**Background**

Screening laboratories run plate readers, washers and dispensers that take one microplate at a time, so someone has to stand by and feed them. They need a benchtop microplate stacker and handler: it stores plates in four racks, takes them out one by one, sets them on an instrument standing next to it, and puts them back. About 150 units a year are wanted.

**Goals**

- Four racks, each for at least 40 plates and a stack of up to 6 kg.
- Plates to ANSI/SLAS (127.76 x 85.48 mm, 14.35 mm high), also lidded, and deep-well plates up to 45 mm high; a single plate weighs up to 0.3 kg.
- A plate can be set down beyond either end of the machine, its centre 110 mm from the end, gripped anywhere from 50 to 200 mm above the bench.
- No more than 10 s from command to plate set down, from any rack to either end.
- The user fills a rack by hand from the front, and can carry it away full.
- If power or air fails, or the emergency stop is pressed, no plate or stack may fall.
- From the front, hands are kept out of the moving machinery.

**Constraints**

- Body at most 950 mm long and 250 mm deep, without plugs and cords. Height at most 1,300 mm with racks on and every handle raised.
- At most 60 kg with empty racks, so that two people can place it.
- 230 V mains, 500 W in continuous work. Compressed air at 6 bar through 6 mm tube.
- Ethernet and serial ports for the host computer.
- Indoor laboratory bench, which may be drilled.

# The design

**What plates and bench ask**

A full stack weighs 60 N, and the handler must hold it while it separates the lowest plate. A 0.3 kg plate on an outstretched arm asks for a moment. Four full racks load the frame all the time.

**Getting a plate out and past the end**

1. **Plates leave from below.** Taking them from the top needs a lift stroke as long as the stack, 40 x 14.35 = 574 mm. From below, 105 mm does for every rack. The racks stand on a deck, and one robot runs in the tunnel beneath.

2. **The plates' long side lies along the rails.** Turned across, they would add 42 mm to the 217 mm depth: 259 mm, over the limit. Two pairs of air cylinders fit between neighbouring racks at a pitch of 216 mm.

3. **Arms swing out of the ends.** A carriage that drove the plate out itself, 68 mm half-length and 110 mm past the end, would need 1,220 mm of base. Instead the carriage travels 360 mm each way, staying inside the 864 mm body, and two 215 mm arms swing 115° each way from upright. Two arms, one on each face of the head, hold the plate by its long sides.

4. **A belt keeps the grippers level.** A parallelogram passes its dead point at least once in 230° of swing. A 1:1 toothed belt in each arm, from a shoulder pulley that cannot turn, has none.

**Holding a stack while one plate leaves**

5. **Air clamps in the deck, rubber jaws in the rack.** The points grip the lowest plate, the clamps open, the stack is levelled on shelves, and the lift brings the next plate's flange between the jaws. Only lift height changes with the labware; stepped escapement fingers would need setting for each plate height. A 12 mm bore gives 68 N at 6 bar. With friction of 0.8, two jaws hold 109 N against 60; at 4 bar, below which the robot enters no head, 72 N.

6. **Ledges below the jaws** reach 2.1 mm under a centred plate once the robot has set the stack down on them, and carry it when the rack is lifted out. While the jaws grip a plate's flange, the ledges stand about 0.6 mm outside it and cannot catch that plate.

7. **Racks are bent stainless walls tied by milled collars.** Front doors open 12°, which takes their lips 6 mm clear of the plates. A sprung bolt locks each rack into the deck.

**What each axis needs and has**

| Axis | Needs | Has |
|---|---|---|
| Travel | about 7 kg to move | 0.32 N m x 3 x 0.9 / 14.3 mm = 60 N |
| Lift | about 100 N with a stack | 0.12 N m x 2π / 2 mm x 0.85 = 320 N |
| Swing | 0.63 N m for the plate, an estimated 0.93 with the arms | 0.1 N m x 35 x 0.86 = 3.0 N m |
| Grip | to be tested | 0.09 N m / 2 x 2π / 1 mm x 0.3 = 85 N, about 40 N an arm |

8. **Travel** runs on two size 12 profile rails with four blocks rated 2.84 kN each. The front rail is the datum; the carriage aligns the rear one.

9. **Lift** uses a 10 x 2 ball screw rated 2.4 kN. Its motor brake holds 0.06 N m, against 100 N x 2 mm / 2π = 0.03.

10. **Swing** turns a cross shaft in two 6805 bearings. The brake holds 0.06 x 35 = 2.1 N m.

11. **Grip is electric.** An air gripper would drag a hose through travel and lift. One self-locking screw with right and left threads moves both arms on ball splines. The grip's moment, at the lowest reach 40 N x 224 mm = 9.0 N m, compares with 28 N m for a spline nut.

**Frame, supply and lines**

12. **A narrow cabinet is the rear wall, and the deck overhangs from it.** Front posts would stand in the way of the shield and the robot. Four full racks, about 82 N each, lie 103 mm ahead of the deck's screws: 34 N m, shared by three posts 66 mm deep, of which the middle one narrows to 22.5 mm at its foot.

13. **The base plate is aluminium, 13 mm thick.** In steel it would add about 11.6 kg and bring the machine to 60.2 kg, over the limit.

14. **Cables.** An eight-core flat cable rolls in two troughs in the cabinet and reaches the carriage through a slot 10.5 mm high, too low for a 12 mm test finger. A second loop feeds the head. Air goes by 6 mm tube to two regulators and two valve manifolds, then by 3 mm tube to sixteen cylinders.

**Making 150 a year**

- Base, deck, carriage, arms, collars and frame pieces: milled 6061, which needs no moulds. Inside corners get cutter radii.
- Skins, rack walls, doors and handles: laser-cut and bent sheet. The tongues that centre a rack are cut in the flat, so no bend shifts them.
- Cross shaft, stubs, swing pinion and screw gear: stainless 303, turned, with the gears' teeth cut.
- Shield: laser-cut acrylic, cemented to a routed top.
- Cable guide: printed PA12, for its double curve.
- Bought: rails, screws, splines, bearings, servos, cylinders, valves, sensors, 600 W supply, stop station.

**Assembly and service**

1. Posts, feet, rails and bumpers on the base; then blocks, drive dog and carriage.
2. The robot, built aside, drops onto two dowels and a blind-mate plug, held by two M6 screws. Arms and wrists follow; both grippers are laid against a straight gauge before their axles are tightened.
3. Travel motor, belt and cable troughs.
4. The wall with supply, main board and valves; the front skin.
5. The deck, built aside with cylinders, sensors and locks.
6. Back cover, shield, racks.

Regulators are set from the tunnel, behind pivoting covers, with the shield taken off. The back cover comes off for the electrics.

**Check against the brief**

- Rack capacity: 40 plates met; about 675 mm above the jaws takes 47, or 40 with lids that add up to 2.5 mm each. Of 45 mm plates it takes 15; 40 would stand 1,800 mm high. The 6 kg stack is to be tested: jaws, lift and brake are sized for it, but the grip points have to lift it too.
- Labware: clearance met. A 45 mm plate passes at least 15 mm below the deck's underside. Separation of each type is to be tested.
- Set-down: met. The centre reaches 127 mm beyond the end when gripped at 50 mm, and 143 mm from 132 mm upward, against 110 asked; the lift takes the points up to 237 mm.
- 10 s: to be tested. Two longest travels take 2.7 s, lifting 1.2, gripping 2.0 and air strokes about 0.6: 6.5 s before accelerations.
- Filling and carrying: met, with front doors, a handle and ledges, which still reach 1.5 mm under a plate shifted by its 0.6 mm of play, provided that the robot sets the stack on the ledges before the rack is released.
- Nothing falls: missed in a long outage, otherwise to be tested. Brakes hold lift and swing, the grip screw locks itself, clamps close without power, and non-return valves keep them shut without air. If that air leaks away in a long outage, a gripped plate can slip past its ledges and drop about 15 mm onto the shelves, which springs push out. Springs must close each clamp with more than 60 / (2 x 0.8) = 38 N; to open against them also at 4 bar, the cylinders need larger pistons, and room for these.
- Front guard: missed at an empty rack. A 6 mm shield closes the tunnel's front, but a hand can reach down through an empty rack, or through the deck's opening when the rack is out. A clear door in front of the racks, with panels beside the outer two, must close both ways and stay locked while the drives are live; its height has to be worked out from an arm's reach, and filling a rack then halts the robot. A rack's release must be asked for outside the door, so that its stack is on the ledges before the drives stop, and the racks' locks, which now lose power with the drives, must keep it. The ends stay open, because plates leave there; whoever installs the machine must guard them.
- Size: met, 864 x 217 mm, or 225 mm deep over the rear ports; 1,108 mm high, 1,144 with handles raised; the limits are 950 x 250 and 1,300. The door has to fit into the 25 mm of depth that are left.
- Mass: met, 48.6 kg, which leaves 11.4 for the door and the other changes.
- Power: met, from 230 V. 6 + 5.6 + 0.4 for the brakes + 2 + 3 A at 24 V is 408 W, about 460 W at the mains; the 500 allowed ask for a supply at least 82 % efficient. This counts every drive at its rated current and two fuses at their limit, all at once. Short peaks go higher.
- Air and ports: met, with a push-in inlet for 6 mm tube, rated 10 bar, an RJ45 socket for Ethernet and a D-sub 9 for serial.

Weak spots, all but the first still open:

- Standing free with full racks it would tip at an estimated 10°, or with empty ones at about 40 N on a rack's top. It must be screwed to the bench, by the six M6 threads in its feet, before a rack goes on.
- Lifting a full stack asks the points for 60 N across 80 N of grip, a ratio of 0.75. The sharp tips have to bite; this needs testing on each plate type. Without a bite, steel on polystyrene has a friction of only about 0.3 and asks for 60 / (2 x 0.3) = 100 N an arm, so the grip motor must be stronger; an upright arm then gives about 2.1 mm, and the 2.5 mm web of its hub must be checked for that load.
- An upright arm gives an estimated 0.85 mm at the points under 40 N. The grip's 6 mm stroke covers that, as the points meet a plate at about 3.3; how far they lean has to be measured in the lifting test.
- Travel has no brake, so the carriage can be pushed when power is off. On level rails no weight moves it, but if power fails at 0.5 m/s, its 7 kg take 0.9 J into a bumper; whether the points keep their plate then is to be tested, and if not, travel needs a brake.

**Hands in the tunnel, stacks that slip**

The model that follows has none of the four changes called for above. Door and clamps hold up its release, and so do the grip motor, unless the points bite into every plate type, and the travel brake, unless they keep their plate when the carriage runs into a bumper.

design.py (build123d, millimetres) builds the pieces and their assembly, and ends with product, the parts list, where each made piece names the folder of its shop programs. Part 1 of 5:

FILE: design.py
"""Four-rack microplate stacker and handler.

The rails run along y, the shield stands at +x, and x = 0 is the plane on which racks and robot are centred.
In the pieces of a rack or a stacker head, y is counted from the rack's axis.
"""
import itertools
import math

from build123d import *


UP, DOWN, FRONT, BACK, RIGHT, LEFT = (0, 0, 1), (0, 0, -1), (1, 0, 0), (-1, 0, 0), (0, 1, 0), (0, -1, 0)
BOTH = (-1, 1)
CUT = Mode.SUBTRACT
PITCH = {2: 0.4, 2.5: 0.45, 3: 0.5, 4: 0.7, 5: 0.8, 6: 1}
CLEAR = {2: 2.4, 2.5: 2.9, 3: 3.4, 4: 4.5, 5: 5.5, 6: 6.6}
CAP_HEAD = {2.5: 4.5, 3: 5.5, 4: 7, 5: 8.5, 6: 10}
COUNTERBORE = {2.5: 5.2, 3: 6.2, 4: 8, 5: 9.5, 6: 11}
SUNK_HEAD = 2.24  # ISO 10642, in diameters
KEY = {2: 1.3, 2.5: 1.5, 3: 2, 4: 2.5, 5: 3, 6: 4}
SHEET = 1.5  # skins, rack walls and doors; also their inner bend radius
TIGHT = 0.02  # press and locating fits, on the shaft
RING_FIT = 0.008  # ball bearing seats, k5 and N7
DOWEL_HOLE, DOWEL_SLIP = {3: 2.98, 4: 3.98}, {3: 3.03, 4: 4.03}  # reamed for an m6 pin to be pressed in, and to slip in
EDGE_BREAK = 0.3  # on the milled edges of base and deck that a hand meets; cut, but not drawn
MAGNET_D, MAGNET_T, MAGNET_HOLE = 6, 3, 6.05

# Base and rails
END = 432
REAR_X, BASE_FRONT_X = -140, 63
FOOT_H, BASE_T = 12, 13
BASE_Z = FOOT_H + BASE_T
FOOT_X, FOOT_W, FOOT_Y = (-135, 55), 88, (-384, 0, 384)
FOOT_SCREW_X, BENCH_SCREWS = (-110, 30), [(-85, 20), (85, 20)]  # the bench screws, M6 from below, keep it from tipping
ANCHORS = [(x, y) for x in (-53, 0) for y in (-324, -108, 108, 324)]
RAIL_X, RAIL_L, RAIL_W, RAIL_H, RAIL_PITCH, RAIL_GRIP = 38, 860, 12, 8, 25, 3.5  # size 12 miniature rail
RAIL_SEAT, RAIL_ROOM = 0.5, 0.5  # depth of the rails' grooves, and the room beside a rail that lies against one flank
BLOCK_H, BLOCK_W, BLOCK_L, LONG_BLOCK_L = 13, 27, 34.7, 45.4
BLOCK_HOLES = [(a * 10, b * 7.5) for a in BOTH for b in BOTH]
LONG_BLOCK_HOLES = [(a * 10, b * 10) for a in BOTH for b in BOTH]

# Cabinet
SKIN_X, SEAM_X, DECK_Z = -65, -131, 416
WALL_T = 6
WALL_X = SKIN_X - SHEET - WALL_T  # the wall's rear face
CABINET_H = DECK_Z - BASE_Z
SLOT_Y, SLOT_H = 375, 10.5
POST_T, POST_Y, RIB_Y = 12, 416, 16
POST_X = (REAR_X + SHEET, WALL_X)
POST_FOOT_X, RIB_FOOT_X, POST_TOP_X, POST_DOWEL_X = (-128, -84), (-133, -122), (-112, -93), -102.5
SKIN_SCREWS = [(y, z) for y in (-POST_Y, POST_Y) for z in (100, 200, 300)] + [(RIB_Y, z) for z in (200, 300)]
WALL_SCREWS = [(y, z) for y in (-POST_Y, RIB_Y, POST_Y) for z in (140, 360)]
BACK_SCREWS = [(y, z) for y in (-POST_Y, RIB_Y, POST_Y) for z in (40, 200, 360)]
REGULATORS, REGULATOR_HOLE, REGULATOR_EARS, COVER_PIVOT = [(-143, 358), (289, 358)], 34, 24, (24, 8)
MANIFOLDS, MANIFOLD_EARS, VALVE_Y = [(-236, 300), (196, 300)], 32, (-18, -6, 6, 18)
SUPPLY_PORT, GAUGE_L = (26, 12, 12), 30  # the manifold's gallery has a port at each end: one for the air, one for a pressure sensor
VALVE_PORTS = {"Shelf": [(25, 8), (25, 16)], "Clamp": [(25, 8), (25, 16)], "Close": [(22, 27), (22, 35)]}  # height and depth, for a head's left and right
SUPPLY_AT, SUPPLY_SIZE, SUPPLY_HOLES = (250, 195), (225, 124, 41), [(a * 75, b * 25) for a in BOTH for b in BOTH]
TERMINAL_AT, TERMINAL_PITCH = (104, 18), 9.5  # on the supply
ROOF_X, ROOF_Y, ROOF_Z, SUPPLY_BRACKET_SCREWS = -134, (118, 407), 265, [(y, z) for y in (127, 398) for z in (165, 245)]
MAIN_AT, MAIN_SIZE = (-120, 190), (160, 100)
MAIN_HOLES = [(a * 76, b * 46) for a in (-1, 0, 1) for b in (-1, 0, 1) if a or b]
MAIN_PLUGS = {"24 V": (-72, 20), "0 V": (-72, 12), "head 1": (55, 42), "head 2": (38, 42), "head 3": (-38, 43), "head 4": (-55, 43), "motor": (72, -20), "encoder": (73, 16),
              "home": (-72, -28), "pendant": (-60, -42), "serial": (-46, -42), "network": (-32, -42), "robot": (-15, -42), "air 1": (19, 44), "air 2": (-19, 44)}
EARTH_Y, EARTH_Z = {"supply": 376, "inlet": 388, "cover": 400}, 120
CLIPS, CLIP_D, CLIP_EAR = [(150, 100), (-15, 100)], 8, 11
FLAT_CABLE, FLAT_CLIP_T, FLAT_CLIP_EARS, FLAT_BEND = (13, 1.6), 3.5, 9, 5  # eight cores of 0.5 mm2
TROUGH, TROUGH_X, TROUGH_Y, TROUGH_Z, TROUGH_SCREWS = (370, 20, 15, 2), -101, (-180, 215), 30, (-150, 100)
LOOP_R, LOOP_CLIP_Y = 15, -5
LEAD, EARTH, AIR, PHASES, PHASE_PITCH = "black rubber", "#9ab52a plastic", "#5aa0d8 plastic", ("red plastic", "black plastic", "white plastic"), 3.96
INLET_AT, INLET_EARS, CORD_AT, CORD_PLUG_L = (375, 100), 20, 13, 42  # IEC 60320 C14, with switch and fuse above it
INLET_BODY, INLET_DEPTH, TAB_ROOM, BOOT_T, BOOT_STRETCH = (27, 47), 24, 15, 1.5, 0.7  # the boot covers tabs and receptacles, and clears the dog's mast and its clip by 9
AIR_AT, PENDANT_PORT_AT, NETWORK_AT, SERIAL_AT, PORT_EARS = (375, 305), (225, 95), (325, 95), (275, 95), 12.5
JACK_D, JACK_PITCH = 2.85, 0.635  # 4-40 UNC
VENTS = [(y + 12 * k, z) for y, z in ((-200, 190), (170, 195)) for k in range(14)]
BOARD_T, BOARD_LIFT, BOARD_MARGIN = 1.6, 6, 4
PENDANT_AT, PENDANT_PLATE, PENDANT_HOLES = (-100, 575), (100, 110, 8), [(-27, -20), (27, 20)]

# Travel drive
TRAVEL, TRAVEL_POSE = 360, -293
PULLEY_X, PULLEY_Y, BELT_Z, BELT_W, BELT_T = -98, 389, 16.5, 9, 1.25
PULLEY_TEETH, PULLEY_R, BELT_PITCH = 30, 13.94, 3  # HTD 3M
BELT_BACK_X = PULLEY_X + PULLEY_R + BELT_T
BRACKET_H, BRACKET_T = 37, 6
BRACKET_SCREWS = [(-30, -12), (-30, 12)]
TRAVEL_MOTOR_HOLES = [(a * 11.3, b * 11.3) for a in BOTH for b in BOTH]
IDLER_BLOCK_T, IDLER_SCREWS = 9, [(0, -26), (0, -41)]
DOG_W, DOG_Z, DOG_T, DOG_SCREWS = 22, (1, 5.5), 5.5, [(-50, -6.5), (-50, 6.5)]
DOG_FRONT_X, CABLE_LIFT = BELT_BACK_X + DOG_T, FLAT_CABLE[1] / 2 + 0.05
MAST_Y, MAST_Z, MAST_CABLE_Y, MAST_CLIP_Y = (-5, 19), TROUGH_Z + TROUGH[3] + 2 * LOOP_R, 3, 15
GUIDE_T, GUIDE_X, GUIDE_SCREWS, GUIDE_TOE_SCREW = 2.9, (TROUGH_X + FLAT_CLIP_EARS + 4, SKIN_X + 2), [(15, 36), (15, 50)], (-66.5, -7.4)
BELT_CLAMP_T, BELT_CLAMP_SCREWS = BELT_T + 4, [(-5, 25.5), (5, 25.5)]
BUMPER_X, BUMPER_D = -82, 18
BUMPERS = [(BUMPER_X, s * (TRAVEL + DOG_W / 2 + BUMPER_D / 2)) for s in BOTH]
HOME_SENSOR = (-100, -110)

# Deck and stacker heads; heights from the deck's underside
RACK_PITCH = 216
RACK_Y = [(k - 1.5) * RACK_PITCH for k in range(4)]
HALF = RACK_PITCH / 2
DECK_T, DECK_FRONT_X, DECK_EDGE = 41, 60, 2
TAPER_X, TAPER_Y, MOUTH_Y = -15, 94.5, 50
SEAT_Z, WELL_Z, WELL_X, WELL_Y, FINGER_Y = 11, 33, -54, 78, 32
SEAT_PLAY, BEND_PLAY, SEAT_LEAD_IN = 0.2, 0.75, 2  # a side: to the sizes that collars and laser give a rack, and across its bends
SEAT_KEY_X, SEAT_KEY_Y, SEAT_KEY_Z = 44.4, 52, 29.5  # the keys stop the long flanges of a rack that is turned round
SEAT_CORNER_R, FUNNEL, FUNNEL_ANGLE, FUNNEL_R, THROAT_EDGE = 3.2, 1, 30, 2.9, 0.8
NOSE_X = -51
DUCT_Z, BAY_Z, BOARD_FLOOR_Z = 27, 34, 12
INLAY_T = 2.5
INLAY = [(-137, -104, 4), (-137, 104, 4), (-78, 104, 5), (-69, 86, 30), (-69, -62, 35), (-48, -87, 20), (-34, -92, 4.5), (-34, -104, 4.5)]
INLAY_SCREWS = [(-124.5, -98), (-124.5, 98), (-82, 98), (-39, -98)]
BUTTON_AT = (-61, -92)
TIE_SCREW, SHIELD_SCREW = (-17, 90), (17, 90)
FINGER_T, LEAD_IN, PLATE_CORNER_R, FINGER_SCREWS = 9, 1.5, 1.6, [(52, 72), (-38, 96)]
BOARD_WELL, BUTTON_WELL, BUTTON_FLOOR_Z = (50, 168), 22, 6
HEAD_BOARD_X, HEAD_BOARD_SIZE, BOSS_H, WIRE_HOLE = -110.5, (120, 38), 4, (-110, 73)
HEAD_PLUGS = {"left rack": (-44, -12.5), "left rear": (-44, -5.5), "left front": (-44, 1.5), "button": (-44, 9), "plate": (0, -11), "valves": (29, -4), "bus": (29, 4),
              "right rack": (44, -12.5), "right rear": (44, -5.5), "right front": (44, 1.5), "lock": (44, 9)}
CORNER_SENSORS, RACK_SENSOR, PLATE_SENSOR, SENSOR_H = [(-38, 75), (38, 75)], (-57, 48), (-66.5, -41.5), 8  # the plate sensor looks between gripper and rack at the lowest plate
LOCK_Y, LOCK_Z, LOCK_STROKE, LOCK_RAMP, LOCK_SCREW_X = 57.5, 21.5, 3, 60, (-74, -80)
CYLINDER_Y, CYLINDER_W, CYLINDER_H, CYLINDER_SCREWS, PORT_Y, STROKE = (82, 98), 24, 14, [(-8.5, 94), (8.5, 94)], 85, 4
PORT_Z = {"Shelf": [CYLINDER_H / 2], "Clamp": [CYLINDER_H / 2 + s * 2.7 for s in BOTH]}
SHELF_T, SHELF_TIP_Y, SHELF_LUG_Y, CLAMP_BACK_Y = 2, 65, 81.5, 77.5
SHIELD_T, SHIELD_X, SHIELD_BOTTOM = 6, 71, 16

# Rack; heights from its foot
BORE_X, BORE_Y = 43.5, 64.5  # ANSI/SLAS 1-2004 microplate, 127.76 x 85.48, with play
RACK_X, RACK_WALL_Y, RACK_H = BORE_X + SHEET, BORE_Y + SHEET, 681
THROAT_X, THROAT_Y = BORE_X - 0.25, BORE_Y - SEAT_PLAY  # the deck hides the rack's foot from a rising plate
SEAT_X, SEAT_Y = RACK_X + BEND_PLAY, RACK_WALL_Y + SEAT_PLAY
TONGUE_X, TONGUE_L = FINGER_Y - SEAT_PLAY, 4  # under each wall; they centre the rack in the deck
DOOR_X, DOOR_L, DOOR_SCREW_X = 33, 630, 38
WINDOW_X, WINDOW_Z, WINDOW_CURVE = 25, 161, 200
TAB_X, TAB_Z, TAB_SLOT_X, TAB_SLOT_Z, TAB_NOTCH_Z = 22, (14, 126), 12, (32, 134), 26
TAB_ROOT_Z = TAB_Z[1] - 6  # the tab bends all along, but is taken to turn about this line
TAB_SCREWS, PAD_SCREWS = [(-15.5, 23), (15.5, 23)], [(-8, 9), (0, 9), (8, 9)]
SLEEVE_NUT_D, SLEEVE_NUT_HEAD, SLEEVE_NUT_L = 3.5, 5, 6  # for the tabs' screws, flush in the rack's bore
PRONG_Y, PRONG_X, CLAMP_SLOT_Y, CLAMP_Z, CLAMP_LEAD_IN = (70, 72.6), 27, (69.3, 73.1), (-4.5, 10), 0.8
PAD_X, PAD_FOOT_Z, LEDGE_REACH, JAW_Y, JAW_Z = 20, 0.5, 2.7, (61.2, 62.7), (3.7, 5.7)  # the jaw is lower than the lowest flange of ANSI/SLAS 3-2004
COLLAR_Z, COLLAR_H, LEVER_H = (86, 642), 40, 26
RELIEF_X, RELIEF_Y, SLOT_FLOOR_Y, HUB_FLOOR_X, HUB_FLOOR_Y = (-31, 24), 72.5, 76.5, -26, 71
COLLAR_RECESS, RECESS_R, COLLAR_RELIEF = ((-57, 48), (-49.5, 71)), 2, 5.2
COLLAR_SCREWS = [(-37.5, -7), (-37.5, 7), (28.7, 0)]
HINGE_PIN, LATCH_PIN = (-37, 79), (4, 81)
LEVER_Y, LEVER_TAIL, DOOR_SCREW_Z = (77, 84.5), (-49, 73.4), (-7, 7)
KNOB_X, KNOB_D, KNOB_DISH, LATCH_STROKE, LATCH_Y = -9, 21, (16, 1.5), 4, (76.7, 79.3)
LATCH_W, LATCH_NOSE_X, LATCH_RAMP, LATCH_RAMP_H = 20, LATCH_PIN[0] + 0.4, 55, 2.4
SPRING_X, SPRING_L, SPRING_FREE, SPRING_D, SPRING_WIRE = -26, 13.5, 17, 3, 0.35
HANDLE_AT, HANDLE_Y, HANDLE_T, HANDLE_H, HANDLE_BACK_X, HANDLE_SWING = (3, 3), 72, 3, 14, -65, 62.7
TAIL = (HINGE_PIN[0] - LEVER_TAIL[0], HINGE_PIN[1] - LEVER_TAIL[1])
DOOR_SWING = math.degrees(math.asin((HINGE_PIN[1] - HUB_FLOOR_Y) / math.hypot(*TAIL)) - math.atan2(TAIL[1], TAIL[0]))

# Carriage, robot base and lift; heights from the carriage's top
CARRIAGE_Z, CARRIAGE_T, ROBOT_X, ROBOT_Y, BLOCK_Y = 44, 16.5, 60, 68, 45
BLOCK_TOP = BASE_Z - RAIL_SEAT + BLOCK_H - CARRIAGE_Z
GROOVE_Z, SOCKET_Z, PLUG_Z, PLUG_Y, PLUG_EARS = -5, -9, 7, -2, 15
ROOM_Z, LIFT_BOARD_AT, BRAKE_D, BRAKE_Z = 24, (0, -35), 26, -11
MOUNT_SCREWS, MOUNT_DOWELS, MOUNT_GRIP = [(51, -18), (-51, 18)], [(51, 18), (-51, -18)], 23
PIVOT_Z, SADDLE_R, SADDLE_Y, SADDLE_EDGE = 108, 76, 57, 1
BASE_PLATE_SCREWS = [(-57, 14), (57, 14)]
TAG_X, TAG_Z = (-37, 1), (24, 81)
LIFT, LIFT_LEAD, SCREW_X, COLUMN_Y, COLUMN_W = 105, 2, 7, 41, 28
LIFT_RAIL_X, COLUMN_TOP, CAP_T = -17, 228, 8
COLUMN_X, COLUMN_DOWELS = (LIFT_RAIL_X - RAIL_SEAT, -7), [(COLUMN_Y - 10, 54), (COLUMN_Y + 10, 73)]
FLANGE_Z, TOWER_Z, THRUST_Z = (30, 38), 79, 69
RETAINER_T, RETAINER_SCREWS = 2, [(SCREW_X + s * 9, COLUMN_Y + s * 10) for s in BOTH]
HOUSING_X, HOUSING_SCREW_X, LIFT_MOTOR_EARS = (-33, 47), (-28.5, 42.5), 25
COLUMN_SCREWS, CAP_SCREWS = [(COLUMN_Y + a * 10, z) for a in BOTH for z in (46, 62)], [(-12, COLUMN_Y + a * 8) for a in BOTH]
LIFT_RAIL_L, COUPLING_Z, COUPLING_SCREWS = 154, 39, (3.5, 16)
TOP_BUMPER_D, BLOCK_OVERRUN = 25, 2.5  # the block stays clear of the cap while the upper bumper gives
LIFT_BLOCK_Z = COLUMN_TOP - BLOCK_OVERRUN - LIFT - LONG_BLOCK_L / 2 - PIVOT_Z

# Head; from the swing axis
HEAD_R, HEAD_TOP, CROWN_R, CORNER_R, CROWN_ANGLE, HEAD_X, HEAD_SHEET, HEAD_EDGE = 72, 146, 140, 42, 16, 40.5, 2, 1.5
SHELL_GAP = (15, 55)  # degrees from straight down, where the column passes
CHEEK_X = (30, HEAD_X - HEAD_SHEET)
SHELL_SCREWS, SHELL_PLAY = (0, 60), 0.04  # degrees from straight down, near each end of the shell, into each cheek
COVER_SCREWS = [(s * y, z) for s in BOTH for y, z in ((36, 129), (62.5, -18), (60, -28))]
TIE_RODS, YOKE_SCREWS, YOKE_DOWELS = [(0, 134), (-42, -42)], [(62, 4), (62, 18)], [(62, -5), (62, 27)]
YOKE_Z, NUT_D, NUT_FLANGE_T, NUT_CIRCLE = (-10, 4), 18, 5, 27  # the nut of a 10 x 2 ball screw
DRIVE_AT, DRIVE_SIZE = (-16, 101), (76, 48)
DRIVE_PLUGS = {"feed": (9, 18), "motor": (8, -18), "encoder": (-17, 19.5), "second": (-33.5, 0), "home 1": (-12, -20), "home 2": (-22.5, -20), "brake": (-27, 13)}
RISER_X, POST_CABLE_Y, POST_CLIP_Z, POST_SCREWS = -12, (-3, 5), 70, [(1, 57.5), (1, 65)]  # the flat cable's way into the head
LIFT_SENSOR, SENSOR_LIFT = (15, -40), 3

# Swing drive
SWING_MODULE, WHEEL_TEETH, PINION_TEETH, WHEEL_X, PINION_X = 1, 100, 20, (21.5, 29.5), (20.5, 29.5)
GEAR_THINNING, GEAR_HUB_L, GEAR_HUB_WALL, SHAFT_FLAT, HUB_SCREW = 0.03, 6, 4, 0.5, {3: 2, 6: 3}
WHEEL_THINNING = 0.07  # as cut: hard anodising thickens the wheel's teeth
SWING_MOTOR_AT, SWING_PLATE_X = (-36, 48), (15, 20)
SWING_PLATE_SCREWS, SWING_PLATE_DOWELS = [(-60, 36.5), (-18, 68)], [(-55, 30), (-13, 61.5)]
SWING_MOTOR_D, SWING_MOTOR_L, SWING_BRAKE_L = 50, 37, 14
SWING_MOTOR_HOLES = [(a * 9.2, b * 9.2) for a in BOTH for b in BOTH]
SLEEVE_D, JOURNAL_D, SWING_SEAT_D, SWING_SEAT_L, WAVE_GAP, SLEEVE_COLLAR_X = 27, 25, 37, 7, 0.6, (16.5, 18.5)  # bearings 6805
SPLINE_D, SPLINE_NUT_D, SPLINE_NUT_X, SHIM_T = 12, 21, (3, 38), 1
KEY_W, NUT_KEY_L, NUT_KEY_Y, WHEEL_KEY_X, WHEEL_KEY_Y = 3, 16, -9, (19, 29), 11.7  # DIN 6885
STOP_R, BUFFER_D, BUFFER_L, STOP_GROOVE = 40, 8, 4, (9, 5)
HOME_MAGNET, HALL_SIZE, HALL_SCREW, HALL_SUNK = (0, -40), (7, 18, 3), (0, -49), 3.5

# Grip drive
GRIP_SCREW_AT, GRIP_SCREW_X, GRIP_LEAD, GRIP_NUT_D, GRIP_NUT_X, REACTION_PIN = (0, -26), 50.5, 1, 7, (40, 49), (-10, -27)
NUT_FLATS, NUT_COLLAR_X, NUT_FLOAT = 10, (46.4, 47.9), 0.3
KEEPER_X, KEEPER_R, KEEPER_Y, KEEPER_TOP, KEEPER_SCREWS, FORK_W = (48, 50), 31, 18, -17.5, [(-8.5, -21), (8.5, -21)], 4.05
GRIP_MODULE, SCREW_GEAR_TEETH, MOTOR_GEAR_TEETH, GRIP_GEAR_X = 0.5, 32, 64, (10, 15)
GRIP_MOTOR_AT, GRIP_MOTOR_D, GRIP_MOTOR_L = (GRIP_SCREW_AT[0] - GRIP_MODULE * (SCREW_GEAR_TEETH + MOTOR_GEAR_TEETH) / 2, GRIP_SCREW_AT[1]), 16, 47
HOLDER_X, HOLDER_LUG_X, HOLDER_TOP = (-CHEEK_X[0], 9), (-3, 9), -15
HOLDER_SCREWS, HOLDER_DOWELS = [(-9.5, -29), (-8, -42)], [(0, -36), (-10.5, -35.5)]

# Arms and grippers, upright and open; from the swing axis
SWING, GRIP = 115, 6  # each way from upright; each arm
ARM_L, BLADE, HUB_R, FAN_R, FAN_ANGLE = 215, 16, 43, 73, 50
ARM_X, BLADE_X, WEB_X, FACE_X, FACE_T = (47.5, 60), (54, 59), 57, 59.5, 1.5
FACE_MAGNETS = [(s * y, z) for s in BOTH for y, z in ((30, -45), (12, 35))]
HUB_SCREWS, HUB_DOWEL, HUB_DOWEL_FIT = [(a * 5.3, b * 5.3) for a in BOTH for b in BOTH], (0, 7.7), 3.01
HUB_RIB_BORE, HUB_RIB_D, HUB_RIB_X = 23.5, 43, 54.5
SHAFT_END_D, SPIGOT_D, CROSS_PIN_X = 10, 6, 53.5
LEVEL_TEETH, LEVEL_R, LEVEL_BELT_X, LEVEL_X = 45, 14.07, (50.5, 53.5), (50, 53.7)  # GT2
SHOULDER_X, SHOULDER_D, LEVEL_GROOVE = (45, 49), 68, (1.2, 0.2)
WRIST_PHASE = 360 / LEVEL_TEETH * (ARM_L / 2 % 1)  # the belt's runs end on half a tooth
AXLE_SCREWS, AXLE_FLANGE_T, AXLE_SUNK, AXLE_TRIM = [(-4.5, 5), (4.5, 5), (-3.8, -4.2), (3.8, -4.2)], 3, 0.7, 0.65
WRIST_LIP_D, WRIST_LIP_X = 14, LEVEL_X[1] - 0.8
WRIST_SCREWS, WRIST_SUNK, WRIST_SEAT_D, WRIST_BEARING_X = [(-4, 10.5), (4, 10.5)], 1.4, 16, WRIST_LIP_X - 5  # bearing 688
GRIPPER_X, BAR_Z, POINT_Y = (47, 50), -20, 33


# ---------------------------------------------------------------- Features

def outline(corners):
    """A sketch through corners (u, v), or (u, v, radius) where they are rounded."""
    with BuildSketch() as sketch:
        Polygon(*[c[:2] for c in corners], align=None)
        for u, v, radius in (c for c in corners if len(c) == 3):
            fillet(sketch.vertices().sort_by_distance((u, v, 0))[0], radius)
    return sketch.sketch


def mirrored(corners):
    """The corners of one half, then those of its mirror image about the u axis."""
    return corners + [(u, -v, *radius) for u, v, *radius in reversed(corners) if v]


def swapped(corners):
    return [(v, u, *radius) for u, v, *radius in corners]


def rectangle(u, v, radius=0):
    return outline([(a, b, radius) if radius else (a, b) for a, b in ((u[0], v[0]), (u[1], v[0]), (u[1], v[1]), (u[0], v[1]))])


def discs(d, points=((0, 0),)):
    with BuildSketch() as sketch:
        with Locations(*points):
            Circle(d / 2)
    return sketch.sketch


def slot(start, end, width):
    with BuildSketch() as sketch:
        SlotCenterPoint(((start[0] + end[0]) / 2, (start[1] + end[1]) / 2), end, width)
    return sketch.sketch


def arc_slot(radius, middle, half, width):
    """About the origin, so many degrees to each side of a direction."""
    with BuildSketch() as sketch:
        SlotArc(Edge.make_three_point_arc(*[polar(radius, middle + k * half) for k in (-1, 0, 1)]), width)
    return sketch.sketch


def keyseat(x):
    return slot((x[0] + KEY_W / 2, 0), (x[1] - KEY_W / 2, 0), KEY_W)


def span(half, middle=0):
    return middle - half, middle + half


def shifted(points, by):
    return [(u + by[0], v + by[1]) for u, v in points]


def board_holes(size, middle=(0, 0)):
    return shifted([(a * (size[0] / 2 - BOARD_MARGIN), b * (size[1] / 2 - BOARD_MARGIN)) for a in BOTH for b in BOTH], middle)


def rail_holes(length):
    count = int((length - 10) // RAIL_PITCH) + 1
    return [(k - (count - 1) / 2) * RAIL_PITCH for k in range(count)]


def along_x(sketch, x, mode=Mode.ADD):
    """Extrudes a sketch drawn in (y, z) between two values of x."""
    extrude(Plane.YZ.offset(min(x)) * sketch, abs(x[1] - x[0]), dir=FRONT, mode=mode)


def along_y(sketch, y, mode=Mode.ADD):
    """Extrudes a sketch drawn in (x, z) between two values of y."""
    extrude(Plane.XZ.offset(-min(y)) * sketch, abs(y[1] - y[0]), dir=RIGHT, mode=mode)


def along_z(sketch, z, mode=Mode.ADD):
    """Extrudes a sketch drawn in (x, y) between two values of z."""
    extrude(Plane.XY.offset(min(z)) * sketch, abs(z[1] - z[0]), dir=UP, mode=mode)


def on_x(x, points):
    return [(x, y, z) for y, z in points]


def on_y(y, points):
    return [(x, y, z) for x, z in points]


def on_z(z, points):
    return [(x, y, z) for x, y in points]


def seats(points, way):
    """A place at each point, with z along way."""
    return [Plane(point, z_dir=way).location for point in points]


def turned(profile, axis=Axis.Z):
    """A solid of revolution through (diameter, position along the axis)."""
    with BuildPart() as part:
        with BuildSketch(Plane.XZ):
            Polygon(*[(d / 2, s) if axis == Axis.Z else (s, d / 2) for d, s in profile], align=None)
        revolve(axis=axis)
    return part.part


def sink(points, way, profile):
    """Holes of a profile (diameter, depth) in a face that looks along way."""
    cutter = turned([(0, 0), *[(d, -depth) for d, depth in profile], *([(0, -profile[-1][1])] if profile[-1][0] else [])])
    with Locations(*seats(points, way)):
        add(cutter, mode=CUT)


def drill(points, way, d, depth):
    sink(points, way, [(d, 0), (d, depth)])


def bore(points, way, d, depth, lead=0.4):
    """A fitting hole with a lead-in."""
    sink(points, way, [(d + 2 * lead, 0), (d, lead), (d, depth)])


def ream(points, way, d, depth):
    """A blind hole for a dowel, with a lead-in and the drill's point."""
    sink(points, way, [(d + 0.6, 0), (d, 0.3), (d, depth), (0, depth + d / 2 / math.tan(math.radians(70)))])


def tap(points, way, size, engaged):
    """Blind threads for a screw that enters so far, with the tap drill's run-out and point."""
    core, thread = size - PITCH[size], round(engaged + 1.7 * PITCH[size], 1)
    pilot = round(thread + 2 * PITCH[size], 1)
    sink(points, way, [(size, 0), (size, thread), (core, thread), (core, pilot), (0, pilot + core / 2 / math.tan(math.radians(70)))])


def tap_through(points, way, size, depth):
    drill(points, way, size, depth)


def countersink(points, way, size, depth, hole=None):
    head, hole = round(SUNK_HEAD * size + 0.05, 1), hole or CLEAR[size]
    sink(points, way, [(head, 0), (hole, (head - hole) / 2), (hole, depth)])


def counterbore(points, way, size, sunk, depth):
    sink(points, way, [(COUNTERBORE[size], 0), (COUNTERBORE[size], sunk), (CLEAR[size], sunk), (CLEAR[size], depth)])


def setting_holes(points, way, sunk, depth):
    """For M2.5 button screws, with 0.35 of play each way."""
    sink(points, way, [(5.6, 0), (5.6, sunk), (3.2, sunk), (3.2, depth)])


def funnel(sketch, z, way, width, angle=45):
    """The mouth of an opening in a face that looks up or down: the sketch at that height, narrowing by width and a little more."""
    narrowing = width + 0.2
    depth = narrowing / math.tan(math.radians(angle))
    with BuildPart() as part:
        along_z(sketch, (z + way[2], z - way[2] * depth))
        floor = part.faces().sort_by(Axis((0, 0, 0), way))[0]
        chamfer(floor.edges(), narrowing, depth, reference=floor)
    return part.part


def hexagon(flats):
    with BuildSketch() as sketch:
        RegularPolygon(flats / 2, 6, major_radius=False)
    return sketch.sketch


def polar(radius, degrees):
    return radius * math.cos(math.radians(degrees)), radius * math.sin(math.radians(degrees))


def gear(module, teeth, thinning=GEAR_THINNING):
    """Involute teeth of 20 degrees, one of them on the u axis, thinned for backlash."""
    pitch = module * teeth / 2
    base, root, tip = pitch * math.cos(math.radians(20)), pitch - 1.25 * module, pitch + module
    involute = lambda r: math.degrees(math.tan(a := math.acos(min(base / r, 1))) - a)
    half = lambda r: math.degrees((math.pi / 2 - thinning / module) / teeth) + involute(pitch) - involute(r)
    radii = (root, pitch - 0.1 * module, tip)
    edges = []
    for k in range(teeth):
        rising, falling = ([polar(r, 360 * k / teeth + s * half(r)) for r in radii] for s in BOTH)
        edges += [Edge.make_three_point_arc(*rising), Edge.make_line(rising[2], falling[2]), Edge.make_three_point_arc(*falling[::-1]),
                  Edge.make_line(falling[0], polar(root, 360 * (k + 1) / teeth - half(root)))]
    return Face(Wire(edges))


def grooved(radius, teeth, groove, sunk, phase=0):
    """A timing pulley's section."""
    with BuildSketch() as sketch:
        Circle(radius)
        with PolarLocations(radius, teeth, phase):
            SlotCenterToCenter(2 * sunk, groove, mode=CUT)
    return sketch.sketch


def channel(depth, half, t, r):
    """A bent U with its web's outer face on u = 0 and its legs toward +u."""
    return outline(mirrored([(0, half, r + t), (depth, half), (depth, half - t), (t, half - t, r)]))


# ---------------------------------------------------------------- Base and cabinet; z = 0 on the base plate

def post_feet():
    return [(x, s * POST_Y) for x in POST_FOOT_X for s in BOTH] + [(x, RIB_Y) for x in RIB_FOOT_X]


def post_dowels():
    return [(POST_DOWEL_X, s * POST_Y) for s in BOTH]


def trough_screws():
    return [(TROUGH_X, middle + y) for middle in TROUGH_Y for y in TROUGH_SCREWS]


def flat_clip_screws(u, v):
    return [(u + s * FLAT_CLIP_EARS, v) for s in BOTH]


def make_base_plate():
    """The front rail is pushed against the outer flank of its groove as it is screwed down, and is the datum; the rear one is aligned by the carriage."""
    with BuildPart() as part:
        along_z(rectangle((REAR_X, BASE_FRONT_X), span(END), 3), (-BASE_T, 0))
        for x, room in ((-RAIL_X, RAIL_ROOM), (RAIL_X, 0)):
            along_z(rectangle((x - RAIL_W / 2 - RAIL_ROOM, x + RAIL_W / 2 + room), span(END)), (-RAIL_SEAT, 0), CUT)
        tap([(s * RAIL_X, y, -RAIL_SEAT) for s in BOTH for y in rail_holes(RAIL_L)], UP, 3, 4.5)
        tap_through(on_z(0, ANCHORS), UP, 6, BASE_T)  # for screws from below, under the carriage's way
        counterbore(on_z(-BASE_T, post_feet()), DOWN, 5, 6, BASE_T)
        bore(on_z(0, post_dowels()), UP, DOWEL_HOLE[4], BASE_T, 0.3)
        tap([(x, y, -BASE_T) for x in FOOT_SCREW_X for y in FOOT_Y], DOWN, 5, 6)
        tap_through(on_z(0, shifted(BRACKET_SCREWS, (PULLEY_X, -PULLEY_Y))), UP, 5, BASE_T)
        tap(on_z(0, shifted(IDLER_SCREWS, (PULLEY_X, PULLEY_Y)) + BUMPERS), UP, 4, 7)
        tap(on_z(0, trough_screws() + flat_clip_screws(TROUGH_X, LOOP_CLIP_Y)), UP, 3, 6)
        tap(on_z(0, [HOME_SENSOR]), UP, 2.5, 4.7)
    return part.part


def make_foot():
    with BuildPart() as part:
        along_z(rectangle(span((FOOT_X[1] - FOOT_X[0]) / 2), span(FOOT_W / 2), 4), (0, FOOT_H))
        along_z(rectangle(span(200), span(4, -16)), (0, 5), CUT)  # takes the clamp of a neighbouring instrument
        counterbore([(x - sum(FOOT_X) / 2, 0, 0) for x in FOOT_SCREW_X], DOWN, 5, 6, FOOT_H)
        tap_through(on_z(0, BENCH_SCREWS), DOWN, 6, FOOT_H)
    return part.part


def post_blank(y, feet, window_z):
    """A plate that ties base, wall and deck together"""
    with BuildPart() as part:
        along_y(rectangle(POST_X, (0, CABINET_H)), span(POST_T / 2))
        along_y(rectangle((POST_X[0] + 18, POST_X[1] - 18), window_z, 8), span(POST_T / 2), CUT)
        tap([(x, 0, 0) for x in feet], DOWN, 5, 9)
        tap([(x, 0, CABINET_H) for x in POST_TOP_X], UP, 5, 10)
        tap([(POST_X[1], 0, z) for v, z in SKIN_SCREWS + WALL_SCREWS if v == y], FRONT, 4, 10)
        tap([(POST_X[0], 0, z) for v, z in BACK_SCREWS if v == y], BACK, 4, 8.5)
    return part.part


def make_end_post():
    with BuildPart() as part:
        add(post_blank(POST_Y, POST_FOOT_X, (30, CABINET_H - 30)))
        ream([(POST_DOWEL_X, 0, 0)], DOWN, DOWEL_SLIP[4], 10)
        ream([(POST_DOWEL_X, 0, CABINET_H)], UP, DOWEL_HOLE[4], 10)
    return part.part


def make_middle_post():
    with BuildPart() as part:
        add(post_blank(RIB_Y, RIB_FOOT_X, (150, CABINET_H - 30)))
        along_y(rectangle((-116, 0), (-20, 120), 8), span(POST_T / 2), CUT)  # belt, dog and flat cable pass here
    return part.part


def travel_slot():
    return outline([(-SLOT_Y - 8, 0), (SLOT_Y + 8, 0), (SLOT_Y, SLOT_H, 3), (-SLOT_Y, SLOT_H, 3)])


def ears(middles, half):
    return [(y + s * half, z) for y, z in middles for s in BOTH]


def clip_screws():
    return shifted(CLIPS, (0, -CLIP_EAR))


def earth_points():
    return [(y, EARTH_Z) for y in EARTH_Y.values()]


def port_screws():
    return ears([INLET_AT], INLET_EARS) + ears([NETWORK_AT], PORT_EARS)


def make_wall():
    """Carries the deck and all that the cabinet holds"""
    x = (WALL_X, WALL_X + WALL_T)
    with BuildPart() as part:
        along_x(rectangle(span(POST_Y + POST_T), (0, CABINET_H)), x)
        along_x(travel_slot(), x, CUT)
        along_x(discs(REGULATOR_HOLE, REGULATORS), x, CUT)
        drill(on_x(x[1], SKIN_SCREWS), FRONT, CLEAR[4], WALL_T)
        along_x(discs(9, shifted(SUPPLY_HOLES, SUPPLY_AT)), x, CUT)  # room for the heads of the supply's screws
        countersink(on_x(x[1], WALL_SCREWS), FRONT, 4, WALL_T)
        tap_through(on_x(x[1], ears(REGULATORS, REGULATOR_EARS) + ears(MANIFOLDS, MANIFOLD_EARS) + earth_points() + clip_screws() + SUPPLY_BRACKET_SCREWS), FRONT, 4, WALL_T)
        tap_through(on_x(x[1], shifted(MAIN_HOLES, MAIN_AT) + shifted(REGULATORS, COVER_PIVOT)), FRONT, 3, WALL_T)
    return part.part


def make_supply_bracket():
    """Comes out to the rear with the supply. Its roof leads a spill from the deck past supply and mains inlet"""
    back, under, foot, lip = WALL_X - SHEET, ROOF_Z - SHEET, SUPPLY_AT[1] - 42, ROOF_Z + 10
    section = [(WALL_X, foot), (WALL_X, ROOF_Z, 2 * SHEET), (ROOF_X + SHEET, ROOF_Z, SHEET), (ROOF_X + SHEET, lip), (ROOF_X, lip), (ROOF_X, under, 2 * SHEET), (back, under, SHEET), (back, foot)]
    with BuildPart() as part:
        along_y(outline(section), ROOF_Y)
        along_x(discs(CLEAR[4], shifted(SUPPLY_HOLES, SUPPLY_AT) + SUPPLY_BRACKET_SCREWS), (back, WALL_X), CUT)
    return part.part


def make_cable_trough():
    """The flat cable rolls in two of these, and leaves by the gap between them"""
    length, width, height, t = TROUGH
    with BuildPart() as part:
        along_x(rectangle(span(width / 2), (0, height)), span(length / 2))
        along_x(rectangle(span(width / 2 - t), (t, height)), span(length / 2), CUT)
        countersink([(x, 0, t) for x in TROUGH_SCREWS], UP, 3, t)
    return part.part


def make_front_skin():
    x = (SKIN_X - SHEET, SKIN_X)
    with BuildPart() as part:
        along_z(Pos(SKIN_X, 0) * Rot(Z=180) * channel(SKIN_X - SEAM_X, END, SHEET, SHEET), (0, CABINET_H))
        along_x(travel_slot(), x, CUT)
        along_x(discs(REGULATOR_HOLE, REGULATORS), x, CUT)
        along_x(discs(CLEAR[4], SKIN_SCREWS + shifted(REGULATORS, COVER_PIVOT)), x, CUT)
    return part.part


def make_back_cover():
    x = (REAR_X, REAR_X + SHEET)
    with BuildPart() as part:
        along_z(Pos(REAR_X, 0) * channel(SEAM_X - REAR_X - 0.5, END, SHEET, SHEET), (0, CABINET_H))
        along_x(discs(CLEAR[4], BACK_SCREWS), x, CUT)
        along_x(discs(CLEAR[3], port_screws() + ears([SERIAL_AT], PORT_EARS)), x, CUT)
        along_x(Sketch([slot((y, z - 40), (y, z + 40), 4) for y, z in VENTS]), x, CUT)
        along_x(rectangle(span(13.75, INLET_AT[0]), span(23.75, INLET_AT[1]), 1.5), x, CUT)
        along_x(rectangle(span(8.5, NETWORK_AT[0]), span(8, NETWORK_AT[1]), 1), x, CUT)  # RJ45
        along_x(rectangle(span(9.9, SERIAL_AT[0]), span(5.7, SERIAL_AT[1]), 2), x, CUT)  # D-sub 9, IEC 60807, rear shell 19.3 x 10.7
        along_x(discs(12.3, [AIR_AT, PENDANT_PORT_AT]), x, CUT)
        drill([(REAR_X, EARTH_Y["cover"], EARTH_Z)], BACK, 4, SHEET)  # for a self-clinching stud
    return part.part


def make_regulator_cover():
    with BuildPart() as part:
        along_x(discs(48), (0, SHEET))
        along_x(slot((0, 0), COVER_PIVOT, 13), (0, SHEET))
        drill([(SHEET, *COVER_PIVOT)], FRONT, CLEAR[3], SHEET)
    return part.part


def make_motor_bracket():
    """About the travel pulley's axis"""
    with BuildPart() as part:
        along_y(outline([(-39, 0), (-20, 0), (-20, BRACKET_H - BRACKET_T), (20, BRACKET_H - BRACKET_T), (20, BRACKET_H), (-39, BRACKET_H)]), span(20))
        bore([(0, 0, BRACKET_H)], UP, 22, BRACKET_T)
        drill(on_z(BRACKET_H, TRAVEL_MOTOR_HOLES), UP, CLEAR[3], BRACKET_T)
        counterbore(on_z(BRACKET_H, BRACKET_SCREWS), UP, 5, 10, BRACKET_H)
    return part.part


def make_idler_block():
    """Slides on its slots to tighten the belt"""
    with BuildPart() as part:
        along_z(rectangle(span(6.5), (IDLER_SCREWS[1][1] - 9, 9), 3), (0, IDLER_BLOCK_T))
        for x, y in IDLER_SCREWS:
            along_z(slot((x, y - 3), (x, y + 3), CLEAR[4]), (0, IDLER_BLOCK_T), CUT)
        tap_through([(0, 0, IDLER_BLOCK_T)], UP, 5, IDLER_BLOCK_T)
    return part.part


def make_drive_dog():
    """Reaches from the carriage through the slot to the belt. Its mast takes the flat cable over the belt to the trough"""
    (low, high), back, front, tip, roof = DOG_Z, BELT_BACK_X, DOG_FRONT_X, TROUGH_X - FLAT_CLIP_EARS - 4, MAST_Z - 5
    with BuildPart() as part:
        along_y(outline([(-46.5, low), (-46.5, high), (front, high, FLAT_BEND + CABLE_LIFT), (front, 29.5), (back, 29.5), (back, high, 3.2), (-88, high), (-88, low)]), span(DOG_W / 2))
        along_y(outline([(front, 29.5), (front, MAST_Z, FLAT_BEND - CABLE_LIFT), (tip, MAST_Z), (tip, roof), (back, roof, 3.2), (back, 29.5)]), MAST_Y)
        tap_through(on_z(high, DOG_SCREWS), UP, 3, high - low)
        tap_through(on_z(high, [GUIDE_TOE_SCREW]), UP, 2, high - low)
        tap_through(on_x(back, BELT_CLAMP_SCREWS + GUIDE_SCREWS), BACK, 3, DOG_T)
        tap_through(on_z(MAST_Z, flat_clip_screws(TROUGH_X, MAST_CLIP_Y)), UP, 3, MAST_Z - roof)
    return part.part


def guide_section(t):
    """A band of that thickness on the dog: over the mast's top, down its front, and along the tongue."""
    (start, end), front, floor, hollow, crest = GUIDE_X, DOG_FRONT_X, DOG_Z[1], FLAT_BEND + CABLE_LIFT, FLAT_BEND - CABLE_LIFT
    return outline([(start, MAST_Z), (front, MAST_Z, crest), (front, floor, hollow), (end, floor),
                    (end, floor + t), (front + t, floor + t, hollow - t), (front + t, MAST_Z + t, crest + t), (start, MAST_Z + t)])


def make_cable_guide():
    """Holds the flat cable on the dog and covers it from the mast's clip through the slot, whose edges it clears by 1.6"""
    (_, low), (_, high) = GUIDE_SCREWS
    with BuildPart() as part:
        along_y(guide_section(GUIDE_T), (MAST_Y[0], DOG_W / 2))
        along_x(rectangle((MAST_CABLE_Y, MAST_Y[1]), (low - 5, high + 5), 2), (DOG_FRONT_X, DOG_FRONT_X + GUIDE_T))
        along_z(rectangle(span(3.5, GUIDE_TOE_SCREW[0]), (-DOG_W / 2, MAST_CABLE_Y), 2), (DOG_Z[1], DOG_Z[1] + GUIDE_T))
        along_y(guide_section(2 * CABLE_LIFT), span(FLAT_CABLE[0] / 2 + 0.2, MAST_CABLE_Y), CUT)
        countersink(on_x(DOG_FRONT_X + GUIDE_T, GUIDE_SCREWS), FRONT, 3, GUIDE_T)
        countersink(on_z(DOG_Z[1] + GUIDE_T, [GUIDE_TOE_SCREW]), UP, 2, GUIDE_T)
    return part.part

def make_belt_clamp():
    """Keeps the belt on the dog, and takes its pull by seven teeth"""
    with BuildPart() as part:
        along_x(rectangle(span(DOG_W / 2), (DOG_Z[1] + 3.5, 29.5), 2), (-BELT_CLAMP_T, 0))
        along_x(rectangle(span(DOG_W), span(BELT_W / 2 + 0.3, BELT_Z)), (-BELT_T, 0), CUT)
        for y in (k * BELT_PITCH for k in range(-3, 4)):
            along_x(slot((y, BELT_Z - BELT_W / 2), (y, BELT_Z + BELT_W / 2), 2.1), (-BELT_T - 1.3, 0), CUT)
        drill(on_x(0, BELT_CLAMP_SCREWS), FRONT, CLEAR[3], BELT_CLAMP_T)
    return part.part


def make_pendant_plate():
    length, width, t = PENDANT_PLATE
    with BuildPart() as part:
        along_z(rectangle(span(length / 2), span(width / 2), 14), (0, t))
        fillet(part.faces().sort_by(Axis.Z)[-1].edges(), 2)
        tap_through(on_z(t, PENDANT_HOLES), UP, 4, t)
    return part.part


def circuit_board(size, holes):
    with BuildPart() as part:
        along_z(rectangle(span(size[0] / 2), span(size[1] / 2)), (0, BOARD_T))
        drill(on_z(BOARD_T, holes), UP, 3.2, BOARD_T)
    return part.part


def make_main_board():
    return circuit_board(MAIN_SIZE, MAIN_HOLES)


def make_drive_board():
    return circuit_board(DRIVE_SIZE, board_holes(DRIVE_SIZE))


def make_head_board():
    return circuit_board(HEAD_BOARD_SIZE, board_holes(HEAD_BOARD_SIZE))


# ---------------------------------------------------------------- Deck and stacker heads; z = 0 on the deck's underside

def at_heads(points, sides=(1,)):
    """The points of one head, or of one side of it, at all four heads."""
    return [(x, middle + s * y) for middle in RACK_Y for s in sides for x, y in points]


def per_head(sketch, sides=(1,)):
    return Sketch([Pos(0, y) * (sketch if s > 0 else sketch.mirror(Plane.XZ)) for y in RACK_Y for s in sides])


def inlay_outline(inset=0):
    with BuildSketch() as sketch:
        add(outline(INLAY))
        if inset:
            offset(amount=-inset)
    return sketch.sketch


def deck_outline():
    plan = [(REAR_X, -END, 3), (TAPER_X, -END, 500)]
    for y in RACK_Y:
        plan += [(DECK_FRONT_X, y - TAPER_Y, 22), (DECK_FRONT_X, y + TAPER_Y, 22), (TAPER_X, y + HALF, 7.5 if y + HALF < END else 500)]
    return outline(plan + [(REAR_X, END, 3)])


def rear_of_throat():
    """Room for the rear arm and its open gripper."""
    return [(WELL_X, -45), (SKIN_X, -27, 40), (SKIN_X, 30, 11), (NOSE_X, 32, 3)]


def deck_top():
    """The outline, less the wells that the racks stand in."""
    front = [(WELL_X, WELL_Y, 8), (52, WELL_Y, 8), (52, MOUTH_Y), (DECK_FRONT_X + 5, MOUTH_Y)]
    well = outline([*rear_of_throat(), (NOSE_X, 37), (WELL_X, 45, 8), *mirrored(front)])
    with BuildSketch() as sketch:
        add(deck_outline())
        with Locations(*at_heads([(0, 0)])):
            add(well, mode=CUT)
    return sketch.sketch


def seat_outline(extra=0):
    return rectangle(span(SEAT_X + extra), span(SEAT_Y + extra), SEAT_CORNER_R + extra)


def throat_outline(extra, radius):
    return rectangle(span(THROAT_X + extra), span(THROAT_Y + extra), radius + extra)


def clamp_slot(extra=0):
    return rectangle(span(PRONG_X + 0.8 + extra), (CLAMP_SLOT_Y[0] - extra, CLAMP_SLOT_Y[1] + extra), 1.55 + extra)


def seat_mouth():
    """The top of a rack's seat, with the chamfer that leads the rack in."""
    with BuildPart() as part:
        along_z(seat_outline(SEAT_LEAD_IN), (WELL_Z - SEAT_LEAD_IN, DECK_T))
        chamfer(part.faces().sort_by(Axis.Z)[0].edges(), SEAT_LEAD_IN)
        along_z(seat_outline(), (SEAT_KEY_Z, DECK_T))
    return part.part


def make_deck():
    """A sinking plate meets only the throat's funnel, which begins outside the rack's bore; the corners are cut clear."""
    x, y = SEAT_X - SEAT_CORNER_R, SEAT_Y - SEAT_CORNER_R
    mouths = seat_mouth(), funnel(throat_outline(FUNNEL, FUNNEL_R), SEAT_Z, UP, FUNNEL, FUNNEL_ANGLE), funnel(throat_outline(THROAT_EDGE, 1), 0, DOWN, THROAT_EDGE)
    seat = outline(mirrored([(-SEAT_X, SEAT_Y, SEAT_CORNER_R), (SEAT_X, SEAT_Y, SEAT_CORNER_R), (SEAT_X, SEAT_KEY_Y, SEAT_CORNER_R), (FINGER_Y, SEAT_KEY_Y)]))
    sides = mirrored([(-THROAT_X, THROAT_Y), (-FINGER_Y, THROAT_Y), (-FINGER_Y, WELL_Y), (FINGER_Y, WELL_Y), (FINGER_Y, THROAT_Y), (THROAT_X, THROAT_Y), (THROAT_X, MOUTH_Y), (DECK_FRONT_X + 5, MOUTH_Y)])
    corner, *rear = rear_of_throat()
    throat = outline([(-THROAT_X, corner[1]), (*corner, 4.2), *rear, (NOSE_X, 41, 4.2), (-THROAT_X, 43), *sides])
    bay = outline([(-FINGER_Y, 60), (FINGER_Y, 60), (FINGER_Y, 84, 4.2), (26, 88), (19, 99, 4.2), (-FINGER_Y + 4, 99, 4.2), (-FINGER_Y + 4, 90), (-FINGER_Y, 86)])
    duct = outline([(-92, 40, 4.2), (-40, 40), (-40, 61.5), (-48, 61.5), (-48, 77), (-26, 77), (-26, 86), (-92, 86, 4.2)])
    sensor_ways = [rectangle(span(3.5, CORNER_SENSORS[0][0]), (60, 85)), outline([(34.5, 60), (41.5, 60), (41.5, 89, 3.2), (12, 89), (12, 82), (34.5, 82)])]
    board_screws = at_heads(swapped(board_holes(HEAD_BOARD_SIZE, (0, HEAD_BOARD_X))))
    floor = DECK_T - INLAY_T
    with BuildPart() as part:
        along_z(deck_top(), (WELL_Z, DECK_T))
        fillet(part.faces().sort_by(Axis.Z)[-1].edges(), DECK_EDGE)
        along_z(deck_outline(), (0, WELL_Z))
        along_z(per_head(throat), (0, WELL_Z), CUT)
        along_z(per_head(seat), (SEAT_Z, WELL_Z), CUT)
        along_z(per_head(rectangle(span(SEAT_KEY_X), span(y))), (SEAT_Z, WELL_Z), CUT)
        along_z(discs(2 * SEAT_CORNER_R, at_heads([(-x, y), (x, y)], BOTH)), (0, SEAT_Z), CUT)
        for mouth in mouths:
            with Locations(*on_z(0, at_heads([(0, 0)]))):
                add(mouth, mode=CUT)
        along_z(per_head(inlay_outline()), (floor, DECK_T), CUT)
        along_z(per_head(rectangle(span(BOARD_WELL[0] / 2, HEAD_BOARD_X), span(BOARD_WELL[1] / 2), 6)), (BOARD_FLOOR_Z, floor), CUT)
        along_z(discs(7, board_screws), (BOARD_FLOOR_Z, BOARD_FLOOR_Z + BOSS_H))
        along_z(discs(BUTTON_WELL, at_heads([BUTTON_AT])), (BUTTON_FLOOR_Z, floor), CUT)
        along_z(per_head(bay, BOTH), (0, BAY_Z), CUT)
        along_z(per_head(duct, BOTH), (0, DUCT_Z), CUT)
        for way in sensor_ways:
            along_z(per_head(way, BOTH), (0, SENSOR_H), CUT)
        along_z(per_head(rectangle((-92, -40), (-60, PLATE_SENSOR[1] + 3.5), 4.2)), (0, DUCT_Z), CUT)
        drill(on_z(BOARD_FLOOR_Z, at_heads([WIRE_HOLE])), UP, 12, BOARD_FLOOR_Z)
        tap(on_z(BOARD_FLOOR_Z + BOSS_H, board_screws), UP, 3, 4.4)
        tap(on_z(floor, at_heads(INLAY_SCREWS)), UP, 3, 5.5)
        counterbore([(x, y, floor) for x in POST_TOP_X for y in (-POST_Y, RIB_Y, POST_Y)], UP, 5, floor - 20, floor)
        ream(on_z(0, post_dowels()), DOWN, DOWEL_SLIP[4], 10)
        countersink(on_z(DECK_T, at_heads([TIE_SCREW], BOTH)), UP, 5, DECK_T - BAY_Z)
        tap_through(on_z(DECK_T, at_heads([SHIELD_SCREW], BOTH)), UP, 4, DECK_T - BAY_Z)
        tap(on_z(0, at_heads(FINGER_SCREWS, BOTH)), DOWN, 4, 16 - FINGER_T)
        tap(on_z(SENSOR_H, at_heads(CORNER_SENSORS, BOTH)), DOWN, 2.5, 4.7)
        tap(on_z(DUCT_Z, at_heads([RACK_SENSOR], BOTH) + at_heads([PLATE_SENSOR] + [(x, LOCK_Y) for x in LOCK_SCREW_X])), DOWN, 2.5, 4.7)
    return part.part


def make_inlay():
    with BuildPart() as part:
        along_z(inlay_outline(0.3), (-INLAY_T, 0))
        drill(on_z(0, [BUTTON_AT]), UP, 16.2, INLAY_T)
        countersink(on_z(0, INLAY_SCREWS), UP, 3, INLAY_T)
    return part.part


def finger_plate(sides):
    """Closes a finger of the deck from below and carries its cylinders. y = 0 between two heads; a head lies on each of the sides."""
    half = [(DECK_FRONT_X - 1.5, TAPER_Y - 1.2, 21), (DECK_FRONT_X - 1.5, MOUTH_Y + 1, 3), (THROAT_X, MOUTH_Y + 1, 2), (THROAT_X, THROAT_Y, PLATE_CORNER_R),
            (-THROAT_X, THROAT_Y, PLATE_CORNER_R), (-THROAT_X, 43, 2), (SKIN_X + 1, 43, 2)]
    here = lambda corners, s: [(x, s * (HALF - y), *radius) for x, y, *radius in corners]
    if len(sides) == 2:
        plan = here(half, 1) + here(half, -1)[::-1] + [(TAPER_X - 8.4, 0, 9)]
    else:
        plan = here(half + [(SKIN_X + 1, HALF - 1.5, 2), (TAPER_X, HALF - 1.5, 500)], sides[0])
    guide = swapped(mirrored([(60, 26.3), (83.5, 26.3, 3), (83.5, 13.8), (90.5, 13.8, 2)]))
    with BuildPart() as part:
        along_z(outline(plan), (-FINGER_T, 0))
        chamfer(part.faces().sort_by(Axis.Z)[0].edges(), LEAD_IN)  # leads a rising plate into the throat
        for s in sides:
            add(Pos(0, s * HALF) * funnel(throat_outline(THROAT_EDGE, PLATE_CORNER_R), 0, UP, THROAT_EDGE), mode=CUT)
            along_z(outline(here(guide, s)), (-SHELF_T - 0.1, 0), CUT)
            tap_through(on_z(0, here(CYLINDER_SCREWS, s)), UP, 3, FINGER_T)
            tap_through(on_z(0, here([TIE_SCREW], s)), UP, 5, FINGER_T)
            countersink(on_z(-FINGER_T, here(FINGER_SCREWS, s)), DOWN, 4, FINGER_T)
    return part.part


def make_middle_finger_plate():
    return finger_plate(BOTH)


def make_left_finger_plate():
    return finger_plate((1,))


def make_right_finger_plate():
    with BuildPart() as part:
        add(make_left_finger_plate())
        mirror(about=Plane.XZ, mode=Mode.REPLACE)
    return part.part


def make_shelf():
    """Two fingers that level the bottom plate, and a lug for the rod"""
    low, root = -SHELF_T - 0.1, SHELF_LUG_Y + SHELF_T
    plan = mirrored([(SHELF_TIP_Y, 26, 1.5), (83, 26, 4), (83, 13.5, 1), (90, 13.5, 2.5)])
    gap = mirrored([(SHELF_TIP_Y - 1, 16), (70, 16, 2), (73, 7, 2), (root + 1, 7, 0.9)])
    lug = [(root + 1, low), (root + 1, low + SHELF_T), (SHELF_LUG_Y, low + SHELF_T, SHELF_T), (SHELF_LUG_Y, CYLINDER_H / 2 + 4.3),
           (SHELF_LUG_Y - SHELF_T, CYLINDER_H / 2 + 4.3), (SHELF_LUG_Y - SHELF_T, low, 2 * SHELF_T)]
    with BuildPart() as part:
        along_z(outline(swapped(plan)), (low, low + SHELF_T))
        along_z(outline(swapped(gap)), (low, low + SHELF_T), CUT)
        along_x(outline(lug), span(5))
        drill([(0, SHELF_LUG_Y, CYLINDER_H / 2)], RIGHT, CLEAR[3], SHELF_T)
    return part.part


def make_clamp():
    """Its slot takes the prongs of a rack's tab, to pull the tab open or to press its jaw on a plate; z = 0 on the rod's axis."""
    inner, slot_y = RACK_WALL_Y + 0.6, CLAMP_SLOT_Y
    with BuildPart() as part:
        along_z(outline(swapped(mirrored([(inner, FINGER_Y - 1, 1), (CLAMP_BACK_Y, FINGER_Y - 1, 4)]))), CLAMP_Z)
        along_z(clamp_slot(), CLAMP_Z, CUT)
        add(funnel(clamp_slot(CLAMP_LEAD_IN), CLAMP_Z[1], UP, CLAMP_LEAD_IN), mode=CUT)
        along_z(rectangle(span(TAB_X - 0.6), (inner, slot_y[1])), CLAMP_Z, CUT)
        countersink([(0, slot_y[1], 0)], LEFT, 3, CLAMP_BACK_Y - slot_y[1])
    return part.part


def make_shield():
    with BuildPart() as part:
        along_x(outline([(-END, SHIELD_BOTTOM - DECK_Z, 8), (END, SHIELD_BOTTOM - DECK_Z, 8), (END, DECK_T), (-END, DECK_T)]), (SHIELD_X, SHIELD_X + SHIELD_T))
    return part.part


def make_shield_top():
    front = SHIELD_X + SHIELD_T
    edge = []
    for y in RACK_Y:
        half = [(0, 80, 9), (53, 80, 10), (53, 32, 8), (63, 21, 12)]
        edge += [(x, y - v, r) for x, v, r in half] + [(x, y + v, r) for x, v, r in half[::-1]]
        if y + HALF < END:
            edge += [(0, y + HALF - 12, 12), (7, y + HALF, 10), (0, y + HALF + 12, 12)]
    with BuildPart() as part:
        along_z(outline([(front, -END), (60, -END, 20), (0, 8 - END, 9), *edge, (0, END - 8, 9), (60, END, 20), (front, END)]), (0, SHIELD_T))
        along_y(outline([(front, SHIELD_T - 3), (front, SHIELD_T), (front - 3, SHIELD_T)]), span(END), CUT)
        countersink(on_z(SHIELD_T, at_heads([SHIELD_SCREW], BOTH)), UP, 4, SHIELD_T, hole=5)
    return part.part


# ---------------------------------------------------------------- Rack; its +y side is drawn, z = 0 at the foot

def collar_screws():
    return [(x, level + z) for level in COLLAR_Z for x, z in COLLAR_SCREWS]
